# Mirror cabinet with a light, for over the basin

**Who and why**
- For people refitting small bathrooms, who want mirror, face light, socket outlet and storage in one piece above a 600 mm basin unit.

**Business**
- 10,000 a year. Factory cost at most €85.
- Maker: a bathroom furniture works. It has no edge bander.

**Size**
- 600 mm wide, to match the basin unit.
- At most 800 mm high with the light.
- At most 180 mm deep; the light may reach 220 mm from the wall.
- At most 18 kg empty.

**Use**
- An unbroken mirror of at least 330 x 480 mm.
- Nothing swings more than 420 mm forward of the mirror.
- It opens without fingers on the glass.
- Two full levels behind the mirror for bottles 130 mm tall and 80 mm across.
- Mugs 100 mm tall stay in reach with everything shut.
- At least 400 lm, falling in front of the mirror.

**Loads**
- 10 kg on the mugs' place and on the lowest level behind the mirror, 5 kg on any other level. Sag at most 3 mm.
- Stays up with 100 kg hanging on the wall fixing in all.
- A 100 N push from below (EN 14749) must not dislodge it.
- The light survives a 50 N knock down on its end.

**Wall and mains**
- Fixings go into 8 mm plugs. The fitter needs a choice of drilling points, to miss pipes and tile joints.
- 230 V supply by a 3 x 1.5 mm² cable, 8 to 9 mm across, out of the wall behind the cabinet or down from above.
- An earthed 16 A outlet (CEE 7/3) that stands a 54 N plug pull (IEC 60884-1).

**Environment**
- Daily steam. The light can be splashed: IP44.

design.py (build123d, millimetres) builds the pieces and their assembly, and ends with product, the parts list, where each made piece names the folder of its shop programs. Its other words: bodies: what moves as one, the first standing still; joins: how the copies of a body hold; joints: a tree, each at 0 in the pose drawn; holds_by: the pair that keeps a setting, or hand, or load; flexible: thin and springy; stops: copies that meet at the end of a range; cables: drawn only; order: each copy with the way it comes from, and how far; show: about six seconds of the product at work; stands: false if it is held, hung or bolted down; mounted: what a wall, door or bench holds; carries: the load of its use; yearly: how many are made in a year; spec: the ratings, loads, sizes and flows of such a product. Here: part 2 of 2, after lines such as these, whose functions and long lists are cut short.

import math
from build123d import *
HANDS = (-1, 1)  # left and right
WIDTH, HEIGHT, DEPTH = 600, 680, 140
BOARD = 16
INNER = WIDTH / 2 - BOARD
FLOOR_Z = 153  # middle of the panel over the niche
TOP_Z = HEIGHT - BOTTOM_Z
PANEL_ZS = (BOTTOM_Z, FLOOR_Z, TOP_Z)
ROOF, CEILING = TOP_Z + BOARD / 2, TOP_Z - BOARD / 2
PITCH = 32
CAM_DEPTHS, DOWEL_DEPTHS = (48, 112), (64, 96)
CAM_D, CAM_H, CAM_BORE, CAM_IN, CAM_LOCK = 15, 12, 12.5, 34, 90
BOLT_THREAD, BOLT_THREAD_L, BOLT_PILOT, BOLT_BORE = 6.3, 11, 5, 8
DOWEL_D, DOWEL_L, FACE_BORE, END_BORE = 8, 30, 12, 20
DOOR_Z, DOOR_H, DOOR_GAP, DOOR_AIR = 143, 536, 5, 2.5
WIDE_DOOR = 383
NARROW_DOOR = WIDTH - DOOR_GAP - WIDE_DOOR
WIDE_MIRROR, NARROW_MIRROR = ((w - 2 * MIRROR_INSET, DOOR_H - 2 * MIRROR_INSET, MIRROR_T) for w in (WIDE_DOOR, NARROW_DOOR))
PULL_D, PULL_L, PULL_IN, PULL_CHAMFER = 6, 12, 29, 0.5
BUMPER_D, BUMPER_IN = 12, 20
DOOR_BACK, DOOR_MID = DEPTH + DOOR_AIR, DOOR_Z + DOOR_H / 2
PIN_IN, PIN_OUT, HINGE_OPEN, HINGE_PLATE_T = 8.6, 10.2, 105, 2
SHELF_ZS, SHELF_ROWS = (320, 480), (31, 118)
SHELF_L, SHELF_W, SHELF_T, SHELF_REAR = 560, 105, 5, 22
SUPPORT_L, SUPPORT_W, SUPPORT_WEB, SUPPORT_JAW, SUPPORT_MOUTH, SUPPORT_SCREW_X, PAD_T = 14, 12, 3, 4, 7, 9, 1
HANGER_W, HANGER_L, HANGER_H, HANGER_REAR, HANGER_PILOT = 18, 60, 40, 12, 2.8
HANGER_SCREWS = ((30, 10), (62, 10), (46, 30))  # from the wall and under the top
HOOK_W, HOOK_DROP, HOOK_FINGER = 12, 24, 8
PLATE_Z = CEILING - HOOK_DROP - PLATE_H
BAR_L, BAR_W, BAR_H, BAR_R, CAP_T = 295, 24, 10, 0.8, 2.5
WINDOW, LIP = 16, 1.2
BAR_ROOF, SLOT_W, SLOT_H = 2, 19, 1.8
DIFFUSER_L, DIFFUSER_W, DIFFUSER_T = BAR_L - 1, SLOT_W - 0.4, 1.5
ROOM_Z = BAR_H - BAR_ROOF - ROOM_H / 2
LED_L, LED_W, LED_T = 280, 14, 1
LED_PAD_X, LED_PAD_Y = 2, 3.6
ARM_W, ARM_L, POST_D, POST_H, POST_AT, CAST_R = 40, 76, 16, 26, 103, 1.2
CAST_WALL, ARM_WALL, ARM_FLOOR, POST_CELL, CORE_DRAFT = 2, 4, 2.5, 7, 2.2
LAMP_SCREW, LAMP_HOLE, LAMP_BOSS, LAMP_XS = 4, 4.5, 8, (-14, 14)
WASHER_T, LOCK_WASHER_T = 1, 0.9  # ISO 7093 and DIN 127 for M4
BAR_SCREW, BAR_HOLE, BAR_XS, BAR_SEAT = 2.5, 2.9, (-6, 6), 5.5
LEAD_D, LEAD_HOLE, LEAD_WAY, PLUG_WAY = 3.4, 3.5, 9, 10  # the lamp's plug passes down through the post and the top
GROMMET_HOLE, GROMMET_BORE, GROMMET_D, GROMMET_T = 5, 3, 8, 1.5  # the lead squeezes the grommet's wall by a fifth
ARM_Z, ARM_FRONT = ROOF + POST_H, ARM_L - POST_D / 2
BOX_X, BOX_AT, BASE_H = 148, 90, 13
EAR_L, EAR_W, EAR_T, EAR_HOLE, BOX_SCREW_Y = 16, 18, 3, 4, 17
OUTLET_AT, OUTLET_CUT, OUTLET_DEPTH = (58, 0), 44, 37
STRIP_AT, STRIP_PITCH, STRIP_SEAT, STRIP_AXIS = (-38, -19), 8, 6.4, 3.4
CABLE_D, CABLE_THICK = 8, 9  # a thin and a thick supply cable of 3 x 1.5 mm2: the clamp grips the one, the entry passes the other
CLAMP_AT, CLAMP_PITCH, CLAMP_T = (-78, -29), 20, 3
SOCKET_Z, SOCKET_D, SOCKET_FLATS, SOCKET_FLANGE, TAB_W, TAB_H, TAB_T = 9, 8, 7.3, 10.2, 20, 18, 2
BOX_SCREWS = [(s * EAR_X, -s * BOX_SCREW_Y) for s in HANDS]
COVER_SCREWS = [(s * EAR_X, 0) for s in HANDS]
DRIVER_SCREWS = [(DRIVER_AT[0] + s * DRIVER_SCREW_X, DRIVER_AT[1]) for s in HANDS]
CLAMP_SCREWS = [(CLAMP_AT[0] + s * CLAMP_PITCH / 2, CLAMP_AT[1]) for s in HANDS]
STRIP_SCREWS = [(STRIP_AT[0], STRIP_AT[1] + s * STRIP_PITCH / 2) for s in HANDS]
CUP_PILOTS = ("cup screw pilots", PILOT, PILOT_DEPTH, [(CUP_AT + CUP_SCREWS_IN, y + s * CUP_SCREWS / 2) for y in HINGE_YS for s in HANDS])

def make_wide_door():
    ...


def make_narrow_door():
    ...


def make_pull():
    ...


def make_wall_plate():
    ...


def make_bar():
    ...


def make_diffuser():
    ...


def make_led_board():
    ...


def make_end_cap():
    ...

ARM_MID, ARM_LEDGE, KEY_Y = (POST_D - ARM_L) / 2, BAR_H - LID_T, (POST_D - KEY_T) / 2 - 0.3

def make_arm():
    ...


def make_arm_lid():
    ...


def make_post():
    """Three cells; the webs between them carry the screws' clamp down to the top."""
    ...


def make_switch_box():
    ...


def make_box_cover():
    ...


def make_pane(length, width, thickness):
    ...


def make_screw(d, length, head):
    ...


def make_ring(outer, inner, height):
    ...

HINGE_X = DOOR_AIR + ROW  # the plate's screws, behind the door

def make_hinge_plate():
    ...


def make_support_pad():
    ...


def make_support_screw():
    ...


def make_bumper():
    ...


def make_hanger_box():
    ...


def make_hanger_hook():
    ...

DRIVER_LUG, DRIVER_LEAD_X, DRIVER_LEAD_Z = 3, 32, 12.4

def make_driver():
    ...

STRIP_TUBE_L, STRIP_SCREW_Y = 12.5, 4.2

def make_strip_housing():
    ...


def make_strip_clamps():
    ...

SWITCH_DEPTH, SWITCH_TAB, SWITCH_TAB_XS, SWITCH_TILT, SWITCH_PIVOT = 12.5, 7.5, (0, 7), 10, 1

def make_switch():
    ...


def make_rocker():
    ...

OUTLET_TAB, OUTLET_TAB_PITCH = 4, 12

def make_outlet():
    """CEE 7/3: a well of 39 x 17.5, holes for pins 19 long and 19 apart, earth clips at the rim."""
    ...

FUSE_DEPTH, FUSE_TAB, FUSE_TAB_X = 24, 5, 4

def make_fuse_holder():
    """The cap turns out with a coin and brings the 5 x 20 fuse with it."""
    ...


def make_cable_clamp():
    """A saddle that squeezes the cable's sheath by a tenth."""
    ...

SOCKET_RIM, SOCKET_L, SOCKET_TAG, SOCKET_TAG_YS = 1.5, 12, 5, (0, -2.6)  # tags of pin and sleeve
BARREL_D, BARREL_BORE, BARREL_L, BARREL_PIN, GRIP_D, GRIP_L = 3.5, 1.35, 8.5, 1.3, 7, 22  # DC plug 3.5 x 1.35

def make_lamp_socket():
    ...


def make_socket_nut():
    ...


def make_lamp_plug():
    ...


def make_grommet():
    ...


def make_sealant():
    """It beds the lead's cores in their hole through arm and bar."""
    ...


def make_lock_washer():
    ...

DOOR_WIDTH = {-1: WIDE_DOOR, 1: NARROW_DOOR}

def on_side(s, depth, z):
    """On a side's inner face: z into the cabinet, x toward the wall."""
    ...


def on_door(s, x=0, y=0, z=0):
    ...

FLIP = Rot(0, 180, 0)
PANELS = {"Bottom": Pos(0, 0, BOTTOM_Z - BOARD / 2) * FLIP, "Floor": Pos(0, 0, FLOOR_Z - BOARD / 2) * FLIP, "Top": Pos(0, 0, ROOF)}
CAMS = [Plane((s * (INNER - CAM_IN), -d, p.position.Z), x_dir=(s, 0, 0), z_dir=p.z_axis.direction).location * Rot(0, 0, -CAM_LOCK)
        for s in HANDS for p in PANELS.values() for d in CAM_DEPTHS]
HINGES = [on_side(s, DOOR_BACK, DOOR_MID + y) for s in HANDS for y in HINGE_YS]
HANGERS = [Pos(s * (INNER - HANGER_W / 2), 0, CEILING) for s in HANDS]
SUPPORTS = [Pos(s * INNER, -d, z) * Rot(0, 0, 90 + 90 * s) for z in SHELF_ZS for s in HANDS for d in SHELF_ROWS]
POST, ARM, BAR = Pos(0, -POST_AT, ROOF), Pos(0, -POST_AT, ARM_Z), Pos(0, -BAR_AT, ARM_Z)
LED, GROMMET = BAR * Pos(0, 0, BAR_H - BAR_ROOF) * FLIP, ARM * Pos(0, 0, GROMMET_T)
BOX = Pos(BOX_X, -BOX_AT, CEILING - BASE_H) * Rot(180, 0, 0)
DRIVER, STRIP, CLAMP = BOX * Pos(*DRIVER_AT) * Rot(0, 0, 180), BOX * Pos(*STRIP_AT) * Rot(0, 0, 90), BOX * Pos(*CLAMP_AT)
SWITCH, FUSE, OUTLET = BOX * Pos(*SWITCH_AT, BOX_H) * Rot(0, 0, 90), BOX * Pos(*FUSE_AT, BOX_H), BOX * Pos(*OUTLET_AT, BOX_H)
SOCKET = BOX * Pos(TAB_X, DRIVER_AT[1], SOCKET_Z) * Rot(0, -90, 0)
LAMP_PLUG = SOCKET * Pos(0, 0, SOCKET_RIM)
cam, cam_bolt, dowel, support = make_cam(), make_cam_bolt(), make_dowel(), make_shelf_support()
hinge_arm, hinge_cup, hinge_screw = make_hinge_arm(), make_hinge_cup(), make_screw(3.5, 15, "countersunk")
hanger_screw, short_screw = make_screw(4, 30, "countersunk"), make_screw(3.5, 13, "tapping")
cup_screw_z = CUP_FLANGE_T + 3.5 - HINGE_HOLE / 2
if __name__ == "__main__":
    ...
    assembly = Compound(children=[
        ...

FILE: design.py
        *[on_side(s, d, z) * Pos(0, 0, (END_BORE - FACE_BORE) / 2) * dowel for s in HANDS for z in PANEL_ZS for d in DOWEL_DEPTHS],  # Dowel
        on_door(-1) * make_wide_door(),  # Wide door-1
        on_door(1) * make_narrow_door(),  # Narrow door-1
        on_door(-1, WIDE_DOOR / 2, 0, -BOARD) * make_pane(*WIDE_MIRROR),  # Wide mirror-1

        on_door(1, NARROW_DOOR / 2, 0, -BOARD) * make_pane(*NARROW_MIRROR),  # Narrow mirror-1
        *[Pos(s * (WIDTH / 2 - DOOR_WIDTH[s] + PULL_IN), -DOOR_BACK - BOARD / 2, DOOR_Z) * make_pull() for s in HANDS],  # Pull
        *[on_door(s, DOOR_WIDTH[s] - BUMPER_IN, s * (z - DOOR_MID)) * make_bumper() for s in HANDS for z in (FLOOR_Z, TOP_Z - 1)],  # Bumper
        *[place * make_hinge_plate() for place in HINGES],  # Hinge plate
        *[place * hinge_arm for place in HINGES],  # Hinge arm
        *[place * hinge_cup for place in HINGES],  # Hinge cup
        *[place * Pos(HINGE_X, k * PITCH / 2, HINGE_PLATE_T) * hinge_screw for place in HINGES for k in HANDS],  # Plate screw
        *[on_door(s, x, y, cup_screw_z) * hinge_screw for s in HANDS for x, y in CUP_PILOTS[-1]],  # Cup screw
        *[place * support for place in SUPPORTS],  # Shelf support
        *[place * Pos(SUPPORT_SCREW_X, 0) * make_support_pad() for place in SUPPORTS],  # Support pad
        *[place * Pos(SUPPORT_SCREW_X, 0, PAD_T + SHELF_T) * make_support_screw() for place in SUPPORTS],  # Support screw
        *[Pos(0, -SHELF_REAR - SHELF_W / 2, z + PAD_T + SHELF_T) * make_pane(SHELF_L, SHELF_W, SHELF_T) for z in SHELF_ZS],  # Glass shelf
        *[place * make_hanger_box() for place in HANGERS],  # Hanger box
        *[place * make_hanger_hook() for place in HANGERS],  # Hanger hook
        *[on_side(s, d, CEILING - z) * Pos(0, 0, HANGER_W) * hanger_screw for s in HANDS for d, z in HANGER_SCREWS],  # Hanger screw
        Pos(0, 0, PLATE_Z) * Rot(90, 0, 0) * make_wall_plate(),  # Wall plate-1
        POST * make_post(),  # Post-1
        ARM * make_arm(),  # Arm-1
        ARM * Pos(0, ARM_MID, ARM_LEDGE) * make_arm_lid(),  # Arm lid-1
        BAR * make_bar(),  # Bar-1
        BAR * Pos(0, 0, LIP + SLOT_H - DIFFUSER_T) * make_diffuser(),  # Diffuser-1
        LED * make_led_board(),  # LED board-1
        *[BAR * Pos(s * BAR_L / 2) * Rot(90, -s * 90, 0) * make_end_cap() for s in HANDS],  # End cap
        *[ARM * Pos(x, ARM_WALL - ARM_FRONT, ROOM_Z) * Rot(-90, 0, 0) * make_screw(BAR_SCREW, 8, "socket") for x in BAR_XS],  # Bar screw
        ARM * make_sealant(),  # Sealant-1
        *[Pos(x, -POST_AT, CEILING) * FLIP * make_ring(12, 4.3, WASHER_T) for x in LAMP_XS],  # Lamp washer
        *[Pos(x, -POST_AT, CEILING - WASHER_T) * FLIP * make_lock_washer() for x in LAMP_XS],  # Lock washer
        *[Pos(x, -POST_AT, CEILING - WASHER_T - LOCK_WASHER_T) * FLIP * make_screw(LAMP_SCREW, 50, "socket") for x in LAMP_XS],  # Lamp screw
        GROMMET * make_grommet(),  # Grommet-1
        LAMP_PLUG * make_lamp_plug(),  # Lamp plug-1
        BOX * make_switch_box(),  # Switch box-1
        BOX * make_box_cover(),  # Box cover-1
        *[BOX * Pos(x, y) * make_screw(3.5, 25, "tapping") for x, y in BOX_SCREWS],  # Box screw
        *[BOX * Pos(x, y, EAR_T) * short_screw for x, y in COVER_SCREWS],  # Cover screw
        DRIVER * make_driver(),  # Driver-1
        *[BOX * Pos(x, y, DRIVER_LUG) * short_screw for x, y in DRIVER_SCREWS],  # Driver screw
        STRIP * make_strip_housing(),  # Terminal strip-1
        STRIP * make_strip_clamps(),  # Terminal clamps-1
        *[BOX * Pos(x, y, STRIP_SEAT) * make_screw(2.2, 13, "tapping") for x, y in STRIP_SCREWS],  # Strip screw
        CLAMP * make_cable_clamp(),  # Cable clamp-1
        *[BOX * Pos(x, y, CLAMP_T) * short_screw for x, y in CLAMP_SCREWS],  # Clamp screw
        SOCKET * make_lamp_socket(),  # Lamp socket-1
        SOCKET * Pos(0, 0, -TAB_T) * make_socket_nut(),  # Socket nut-1
        SWITCH * make_switch(),  # Switch-1
        SWITCH * make_rocker(),  # Rocker-1
        FUSE * make_fuse_holder(),  # Fuse holder-1
        OUTLET * make_outlet(),  # Outlet-1
    ])


def copies(name, first, last=None):
    return [f"{name}-{n}" for n in range(first, (last or first) + 1)]


def put(names, way=None, travel=40):
    return {"put": names, "from": way, "travel": travel} if way else {"put": names}


def at(place, *point):
    return list((place * Pos(*point)).position)


def wire(d, colour, *way):
    """way: place, point and direction there, for each point that the wire passes."""
    return {"d": d, "finish": f"{colour} plastic", "through": [["carcass", at(p, *xyz), list(Vector(at(p, *v)) - p.position)] for p, xyz, v in way]}


PX, NX, PY, NY, PZ, NZ = (1, 0, 0), (-1, 0, 0), (0, 1, 0), (0, -1, 0), (0, 0, 1), (0, 0, -1)
CORES = {"brown": -1, "blue": 0, "green": 1}  # live, neutral and earth by their pole of the strip; earth is the longest
LAMP_CORES = {"red": 1, "black": -1}
LEAD_END, SHEATH_END = (GROMMET, (0, 0, GROMMET_T), PZ), 7


def pole(k, end):
    return STRIP, (k * STRIP_PITCH, end * STRIP_TUBE_L / 2, STRIP_AXIS), NY


def to_driver(k):
    return DRIVER, (-DRIVER_LEAD_X, 1.2 * k, DRIVER_LEAD_Z), PX


MAINS_WIRES = [  # the wall's cable, on a circuit with a 16 A breaker and a 30 mA residual current device; loops let the cover hang below the box
    wire(CABLE_D, "white", (BOX, (CLAMP_AT[0], -BOX_AT, CABLE_D / 2), PY), (CLAMP, (0, SHEATH_END, CABLE_D / 2), PY)),
    *[wire(2.6, colour, (CLAMP, (-2 * k, SHEATH_END, CABLE_D / 2), PY), (STRIP, (4 + 5 * k, 25, 12), NY), pole(k, 1)) for colour, k in CORES.items()],
    *[wire(2.6, colour, pole(k, -1), (BOX, (-4, 4 * k - 9, 34), PX), (BOX, (31, 8 * k, 5), PX),
           (OUTLET, (-3, k * OUTLET_TAB_PITCH, -OUTLET_DEPTH - OUTLET_TAB / 2), PX)) for colour, k in CORES.items()],
    wire(2, "brown", pole(CORES["brown"], -1), (BOX, (-22, -32, 36), PX), (BOX, (-6, -30, 10), PX), (FUSE, (-FUSE_TAB_X, 0, -FUSE_DEPTH - FUSE_TAB), PZ)),
    wire(2, "brown", (FUSE, (FUSE_TAB_X, 0, -FUSE_DEPTH - FUSE_TAB), NZ), (BOX, (22, -4, 16), PY), (SWITCH, (SWITCH_TAB_XS[0], 0, -SWITCH_DEPTH - SWITCH_TAB), PZ)),
    wire(2, "brown", (SWITCH, (SWITCH_TAB_XS[1], 0, -SWITCH_DEPTH - SWITCH_TAB), NZ), (BOX, (8, 32, 16), PZ), (BOX, (-28, 28, 30), NX),
         (BOX, (-28, 14, 30), PX), (BOX, (10, 18, 22), NZ), to_driver(-1)),
    wire(2, "blue", pole(CORES["blue"], -1), (BOX, (-14, -4, 8), PY), (BOX, (10, 10, 10), PY), to_driver(1))]
LAMP_WIRES = [
    *[wire(2, colour, (DRIVER, (DRIVER_LEAD_X, -1.2 * k, DRIVER_LEAD_Z), PX), (SOCKET, (0, y, -SOCKET_L - SOCKET_TAG), PZ))
      for (colour, k), y in zip(LAMP_CORES.items(), SOCKET_TAG_YS)],
    wire(LEAD_D, "white", (LAMP_PLUG, (0, 0, GRIP_L), PZ), (LAMP_PLUG, (4, -2, GRIP_L + 18), PZ), (POST, (0, 0, -BOARD - 6), PZ), LEAD_END),
    *[wire(1.3, colour, (LEAD_END[0] * Pos(0.7 * k, 0), *LEAD_END[1:]), (ARM, (0.7 * k, -5, ROOM_Z + 1.5), NY), (ARM, (0.7 * k, 10 - ARM_FRONT, ROOM_Z), NY),
           (BAR, (0.7 * k, WINDOW / 2, ROOM_Z), NY), (LED, (-LED_PAD_X * k, LED_PAD_Y, LED_T + 0.65), NY)) for colour, k in LAMP_CORES.items()]]


def side_steps(s, side):
    n, way = (s + 1) // 2, (-s, 0, 0)
    return [put([side]), put(copies("Cam bolt", 6 * n + 1, 6 * n + 6), way), put(copies("Dowel", 6 * n + 1, 6 * n + 6), way),
            put([f"Hanger box-{n + 1}", f"Hanger hook-{n + 1}"], way), put(copies("Hanger screw", 3 * n + 1, 3 * n + 3), way),
            put(copies("Hinge plate", 2 * n + 1, 2 * n + 2), way), put(copies("Plate screw", 4 * n + 1, 4 * n + 4), way)]

def door_steps(n, size):
    return [put([f"{size} door-1"]), put([f"{size} mirror-1"], NY), put([f"Pull-{n + 1}"], NZ), put(copies("Bumper", 2 * n + 1, 2 * n + 2), PY),
            *[put([f"Hinge cup-{k}", f"Hinge arm-{k}"], PY) for k in (2 * n + 1, 2 * n + 2)], put(copies("Cup screw", 4 * n + 1, 4 * n + 4), PY)]

CABINET_STEPS = [
    *side_steps(-1, "Left side-1"),
    put([f"{panel}-1" for panel in PANELS], PX),
    {"group": "back", "steps": [put(["Left back-1"]), put(["Right back-1"], PX), put(["Tape-1"], PY)]},
    put(["@back"], PX, WIDTH),
    {"group": "right side", "steps": side_steps(1, "Right side-1")},
    put(["@right side"], PX),
    *[{**put([f"Cam-{n + 1}"], list(p.z_axis.direction), 15), "turn": {"at": list(p.position), "axis": list(p.z_axis.direction), "angle": CAM_LOCK}}
      for n, p in enumerate(CAMS)],
    put(copies("Cam cap", 1, 4) + copies("Cam cap", 7, 10), NZ, 10), put(copies("Cam cap", 5, 6) + copies("Cam cap", 11, 12), PZ, 10),
    put(["Rear rail-1"], PY), put(copies("Rail screw", 1, 4), PY, 45),
    {"group": "lamp", "steps": [put(["Bar-1"]), put(["LED board-1"], NZ), put(["Arm-1"], PY), put(copies("Bar screw", 1, 2), PY, ARM_L), put(["Grommet-1"], PZ),
                                put(["Diffuser-1"], PX, BAR_L), put(["End cap-1"], NX), put(["End cap-2"], PX),
                                {"put": ["Sealant-1"], "in_place": "poured"}, put(["Arm lid-1"], PZ)]},
    put(["Post-1"], PZ), put(["@lamp"], PZ), *[put(copies(part, 1, 2), NZ, 55) for part in ("Lamp washer", "Lock washer", "Lamp screw")],
    {"group": "box", "steps": [put(["Switch box-1"]), put(["Lamp socket-1", "Socket nut-1"], NZ), put(["Driver-1"], NZ), put(copies("Driver screw", 1, 2), NZ),
                               put(["Terminal strip-1", "Terminal clamps-1"], NZ), put(copies("Strip screw", 1, 2), NZ)]},
    put(["@box"], NZ), put(copies("Box screw", 1, 2), NZ), put(["Lamp plug-1"], NX, 12),
]
WIRING_STEPS = [  # on the wall: the box comes wired and shut, and its cover is lowered to take in the supply cable
    put(["Cable clamp-1"], NZ), put(copies("Clamp screw", 1, 2), NZ),
    {"group": "cover", "steps": [put(["Box cover-1"]), put(["Switch-1", "Rocker-1"], NZ), put(["Fuse holder-1"], NZ), put(["Outlet-1"], NZ, 50)]},
    put(["@cover"], NZ), put(copies("Cover screw", 1, 2), NZ),
]


def door_body(n, size):
    return [f"{size} door-1", f"{size} mirror-1", f"Pull-{n + 1}", *copies("Bumper", 2 * n + 1, 2 * n + 2),
            *copies("Hinge cup", 2 * n + 1, 2 * n + 2), *copies("Cup screw", 4 * n + 1, 4 * n + 4)]


def made(name, material, finish):
    return {name: {"folder": name.lower().replace(" ", "_"), "material": material, "finish": finish}}


def bought(name, material, finish, grams):
    return {"bought": name, "material": material, "finish": finish, "grams": grams}


def thread(male, d, pitch, start, end, x=0):
    return {"male": male, "d": d, "pitch": pitch, "from": [x, 0, start], "to": [x, 0, end]}


WHITE = "#f4f4ee paint"
MIRROR = "silvered mirror glass {:g} x {:g} x {:g}, edges ground"
HINGE = "clip-on concealed cup hinge 35 mm with mounting plate, full overlay, self-closing, 105 deg"
HANGER = "adjustable cabinet hanger, screw-on, 50 kg"
TERMINALS = "screw terminal strip, 3-way, 2.5 mm2, 450 V 24 A"
ROCKER = "rectangular rocker switch 21 x 15, cut-out 19.2 x 13, 1-pole, 6 A"
SUPPORT = "glass shelf clamp support with soft pad, 5 mm pin, for glass to 5, 15 kg"
DC_SOCKET = "two-pole panel socket for DC plugs 3.5 x 1.35, unswitched, neck M8 x 0.75 with nut, 12 V 1 A"
SIDES = ("Left side-1", "Right side-1")
DOORS = (("wide door", "Wide"), ("narrow door", "Narrow"))

product = {
    "name": "Mirror cabinet with two doors, open shelf and light bar",
    "yearly": 10000,
    "pieces": {
        **{name: piece for board in ("Left side", "Right side", "Bottom", "Floor", "Top", "Left back", "Right back", "Rear rail", "Wide door", "Narrow door")
           for name, piece in made(board, "MDF", WHITE).items()},
        **made("Pull", "brass C360", "chrome"),
        **made("Wall plate", "galvanised steel DX51D", "zinc steel"),
        **made("Post", "zinc", "chrome"),
        "Arm": {**made("Arm", "zinc", "chrome")["Arm"], "threads": [thread(False, LAMP_SCREW, 0.7, 0, ARM_LEDGE, x) for x in LAMP_XS]},
        **made("Arm lid", "stainless steel 304", "polished stainless steel"),
        **made("Bar", "aluminium 6063-T6", "chrome"),
        **made("End cap", "ABS", "chrome"),
        **made("Diffuser", "PC", "opal white plastic"),
        **made("LED board", "FR4", "white"),
        **made("Switch box", "ABS V0", "white plastic"),
        **made("Box cover", "ABS V0", "white plastic"),
        "Wide mirror": bought(MIRROR.format(*WIDE_MIRROR), "glass", "chrome", 1520),
        "Narrow mirror": bought(MIRROR.format(*NARROW_MIRROR), "glass", "chrome", 835),
        "Glass shelf": bought(f"toughened glass {SHELF_L} x {SHELF_W} x {SHELF_T}, edges ground", "glass", "clear", 735),
        "Tape": bought("self-adhesive fabric tape 30 mm", "fabric", "white fabric", 4),
        "Cam": bought("cabinet cam fitting 15 x 12, board 16, for bolt 24 or 34, zinc", "zinc", "zinc", 7.4),
        "Cam cap": bought("self-adhesive cover cap 20 mm", "PVC", "white plastic", 0.17),
        "Cam bolt": {**bought("cam bolt 34 with 6.3 mm chipboard thread, for 15 mm cams", "zinc steel", "zinc steel", 8.7),
                     "threads": [thread(True, BOLT_THREAD, -2.2, 0, -BOLT_THREAD_L)]},
        "Dowel": bought("wood dowel 8 x 30, beech, fluted", "beech", "beech", 1),
        "Bumper": bought("self-adhesive door bumper 12 x 3.5", "polyurethane", "clear", 0.4),
        "Hinge plate": bought(HINGE, "mild steel", "nickel-plated steel", 20),
        "Hinge arm": bought(HINGE, "mild steel", "nickel-plated steel", 28),
        "Hinge cup": bought(HINGE, "mild steel", "nickel-plated steel", 19),
        "Shelf support": {**bought(SUPPORT, "zinc", "nickel", 11), "threads": [thread(False, 4, 0.7, SUPPORT_MOUTH, SUPPORT_MOUTH + SUPPORT_JAW, SUPPORT_SCREW_X)]},
        "Support pad": bought(SUPPORT, "silicone", "clear", 0.07),
        "Support screw": {**bought("nylon set screw M4 x 6, socket 2", "pa66", "white nylon", 0.07), "threads": [thread(True, 4, 0.7, 0, 6)]},
        "Hanger box": bought(HANGER, "PA6", "white plastic", 40),
        "Hanger hook": bought(HANGER, "mild steel", "zinc steel", 12),
        "Driver": bought("constant voltage LED driver 12 V, 6 W, 78 x 30 x 20", "white plastic, potted", "white plastic", 50),
        "Terminal strip": bought(TERMINALS, "pa6", "white plastic", 2.6),
        "Terminal clamps": bought(TERMINALS, "brass", "brass", 4),
        "Switch": bought(ROCKER, "pa66", "black plastic", 2.8),
        "Rocker": bought(ROCKER, "pa66", "black plastic", 0.9),
        "Outlet": bought("earthed socket outlet CEE 7/3, snap-in, 250 V 16 A", "PC V0", "white plastic", 45),
        "Cable clamp": bought(f"cable clamp, saddle with two screws 20 apart, for round cable {CABLE_D} to {CABLE_THICK}", "pa6", "white plastic", 0.8),
        "Lamp socket": {**bought(DC_SOCKET, "pa6, glass-filled", "black plastic", 1), "threads": [thread(True, SOCKET_D, 0.75, -SOCKET_L, 0)]},
        "Socket nut": {**bought(DC_SOCKET, "brass", "nickel", 0.6), "threads": [thread(False, SOCKET_D, 0.75, -2, 0)]},
        "Lamp plug": bought("DC barrel plug 3.5 x 1.35, 12 V 1 A, moulded on a two-core lead", "pvc", "white plastic", 2),
        "Fuse holder": bought("shock-safe panel fuse holder, snap-in, with fuse 5 x 20, T 500 mA 250 V", "pa66", "black plastic", 6),
        "Grommet": {**bought("rubber grommet for a 5 mm hole, 5 x 3, 1.5 mm panel", "rubber", "black rubber", 0.19), "flexible": True},
        "Sealant": bought("neutral-cure silicone sealant", "silicone", "clear", 0.1),
        "Plate screw": {"bought": "WOOD 3.5x15"}, "Cup screw": {"bought": "WOOD 3.5x15"},  # 15 long, to leave 3 of board over their tips
        "Hanger screw": {"bought": "WOOD 4x30"}, "Rail screw": {"bought": "WOOD 3.5x40"}, "Safety screw": {"bought": "TAPPING 4.8x70"},
        "Safety washer": bought("large or penny washer ISO7093 M5, 15 x 1, zinc steel", "mild steel", "zinc steel", 1.2),
        "Bar screw": {"bought": "ISO4762 M2.5x8", "finish": "zinc steel"}, "Lamp screw": {"bought": "ISO4762 M4x50", "finish": "zinc steel"},
        "Lamp washer": bought("large or penny washer ISO7093 M4, 12 x 1, zinc steel", "mild steel", "zinc steel", 0.77),
        "Lock washer": bought("spring lock washer M4, DIN 127 B, 4.1 x 7.6 x 0.9", "zinc steel", "zinc steel", 0.19),
        "Box screw": {"bought": "TAPPING 3.5x25"}, "Strip screw": {"bought": "TAPPING 2.2x13"},
        **{f"{part} screw": {"bought": "TAPPING 3.5x13"} for part in ("Cover", "Driver", "Clamp")},
    },
    "bodies": {"carcass": ["Left side-1"], **{body: door_body(n, size) for n, (body, size) in enumerate(DOORS)}, "rocker": ["Rocker-1"]},
    "joins": [
        *[[f"Dowel-{n + 1}", board, "glue"] for n in range(12) for board in (SIDES[n // 6], f"{list(PANELS)[n // 2 % 3]}-1")],
        *[[f"Cam cap-{n + 1}", f"{list(PANELS)[n // 2 % 3]}-1", "glue"] for n in range(12)],
        ["Tape-1", "Left back-1", "glue"], ["Tape-1", "Right back-1", "glue"],
        *[[f"{size} mirror-1", f"{size} door-1", "glue"] for _, size in DOORS],  # neutral mirror adhesive, whose thickness is left out
        *[[f"Pull-{n + 1}", f"{size} door-1", "press"] for n, (_, size) in enumerate(DOORS)],
        *[[f"Bumper-{n + 1}", f"{DOORS[n // 2][1]} door-1", "glue"] for n in range(4)],
        *[[f"Shelf support-{n + 1}", SIDES[n // 2 % 2], "press"] for n in range(8)],  # pushed in by hand, and pulled to move a shelf
        *[[f"Hanger hook-{n}", "Wall plate-1", "rests"] for n in (1, 2)],
        *[[f"Hinge arm-{n}", f"Hinge plate-{n}", "snap"] for n in range(1, 5)],
        ["LED board-1", "Bar-1", "glue"],  # thermal tape, whose thickness is left out
        # The sealant also shuts the lamp's seams against splashes; its beads there are left out
        *[[part, "Bar-1", "glue"] for part in ("Diffuser-1", "End cap-1", "End cap-2", "Arm-1", "Sealant-1")],
        *[[cap, "Diffuser-1", "glue"] for cap in copies("End cap", 1, 2)], ["Arm lid-1", "Arm-1", "glue"], ["Sealant-1", "Arm-1", "glue"],
        *[[part, "Box cover-1", "snap"] for part in ("Switch-1", "Fuse holder-1", "Outlet-1")],
        ["Grommet-1", "Arm-1", "snap"], ["Lamp plug-1", "Lamp socket-1", "press"],  # pushed in by hand against the sleeve's spring
    ],
    "joints": [
        *[{"name": body, "type": "hinge", "on": "carcass", "moves": body, "at": at(HINGES[2 * n], -PIN_IN, 0, -PIN_OUT), "axis": [0, 0, HANDS[n]],
           "range": [0, HINGE_OPEN], "holds_by": [f"Hinge cup-{2 * n + 1}", f"Hinge arm-{2 * n + 1}"]} for n, (body, _) in enumerate(DOORS)],
        {"name": "switch", "type": "hinge", "on": "carcass", "moves": "rocker", "at": at(SWITCH, 0, 0, SWITCH_PIVOT),
         "axis": list(SWITCH.y_axis.direction), "range": [0, 2 * SWITCH_TILT], "holds_by": ["Rocker-1", "Switch-1"]},
    ],
    "stops": [{"joint": body, "at": 0, "between": [f"Bumper-{2 * n + 1}", "Floor-1"]} for n, (body, _) in enumerate(DOORS)],
    "cables": MAINS_WIRES + LAMP_WIRES,  # each is threaded and clamped as its pieces go in; the order leaves that out
    "order": [
        put(["Wall plate-1"]),
        {"group": "cabinet", "steps": CABINET_STEPS},
        {"put": ["@cabinet"], "path": [[0, 0, HOOK_FINGER + 2], [0, -40, 0]]},
        put(copies("Safety washer", 1, 2), NY), put(copies("Safety screw", 1, 2), NY, 75),
        *WIRING_STEPS,
        *[put([f"Shelf support-{n + 1}", f"Support pad-{n + 1}"], NX if n // 2 % 2 else PX, 10) for n in range(8)],
        {"put": copies("Glass shelf", 1, 2), "path": [[0, 0, 0.5], [0, -DEPTH, 0]]},
        put(copies("Support screw", 1, 8), PZ, 10),
        *[step for n, (body, size) in enumerate(DOORS) for step in ({"group": body, "steps": door_steps(n, size)}, put([f"@{body}"], NY, 80))],
    ],
    "show": [{"move": {"narrow door": 100}, "seconds": 1.2}, {"move": {"switch": 2 * SWITCH_TILT}, "seconds": 0.4}, {"light": True, "seconds": 0.8},
             {"move": {"wide door": 100}, "seconds": 1.5}, {"move": {"wide door": 0, "narrow door": 0}, "seconds": 2}],
    "carries": [*[{"on": [shelf], "newtons": 50} for shelf in copies("Glass shelf", 1, 2)], {"on": ["Floor-1"], "newtons": 100}, {"on": ["Bottom-1"], "newtons": 100}],
    "stands": False,
    "mounted": ["Wall plate-1", *copies("Safety screw", 1, 2)],  # in 8 mm plugs to suit the wall; the plugs and the plate's 5 mm screws are left out
    "spec": {"volts": 230, "watts": 5.5, "ip": 44,  # watts and IP are the lamp's; the 16 A outlet and its box are IP20, behind the door
             "size": [WIDTH, None, ARM_Z + BAR_H],
             "loads": [*[{"on": side, "newtons": 420, "way": NZ, "at": [s * INNER, -DEPTH / 2, FLOOR_Z]} for s, side in zip(HANDS, SIDES)],  # 100 kg in all on the hangers
                       {"on": "Left side-1", "newtons": 100, "way": PZ, "at": [-INNER, -DEPTH / 2, 0]},  # a push from below, EN 14749
                       {"on": "Bar-1", "newtons": 50, "way": NZ, "at": at(BAR, LED_L / 2, 0, BAR_H)},  # a knock on the bar's end
                       {"on": "Outlet-1", "newtons": 54, "way": NZ, "at": at(OUTLET, 0, 0, 0)}]},  # the hardest pull of a plug, IEC 60884-1
}
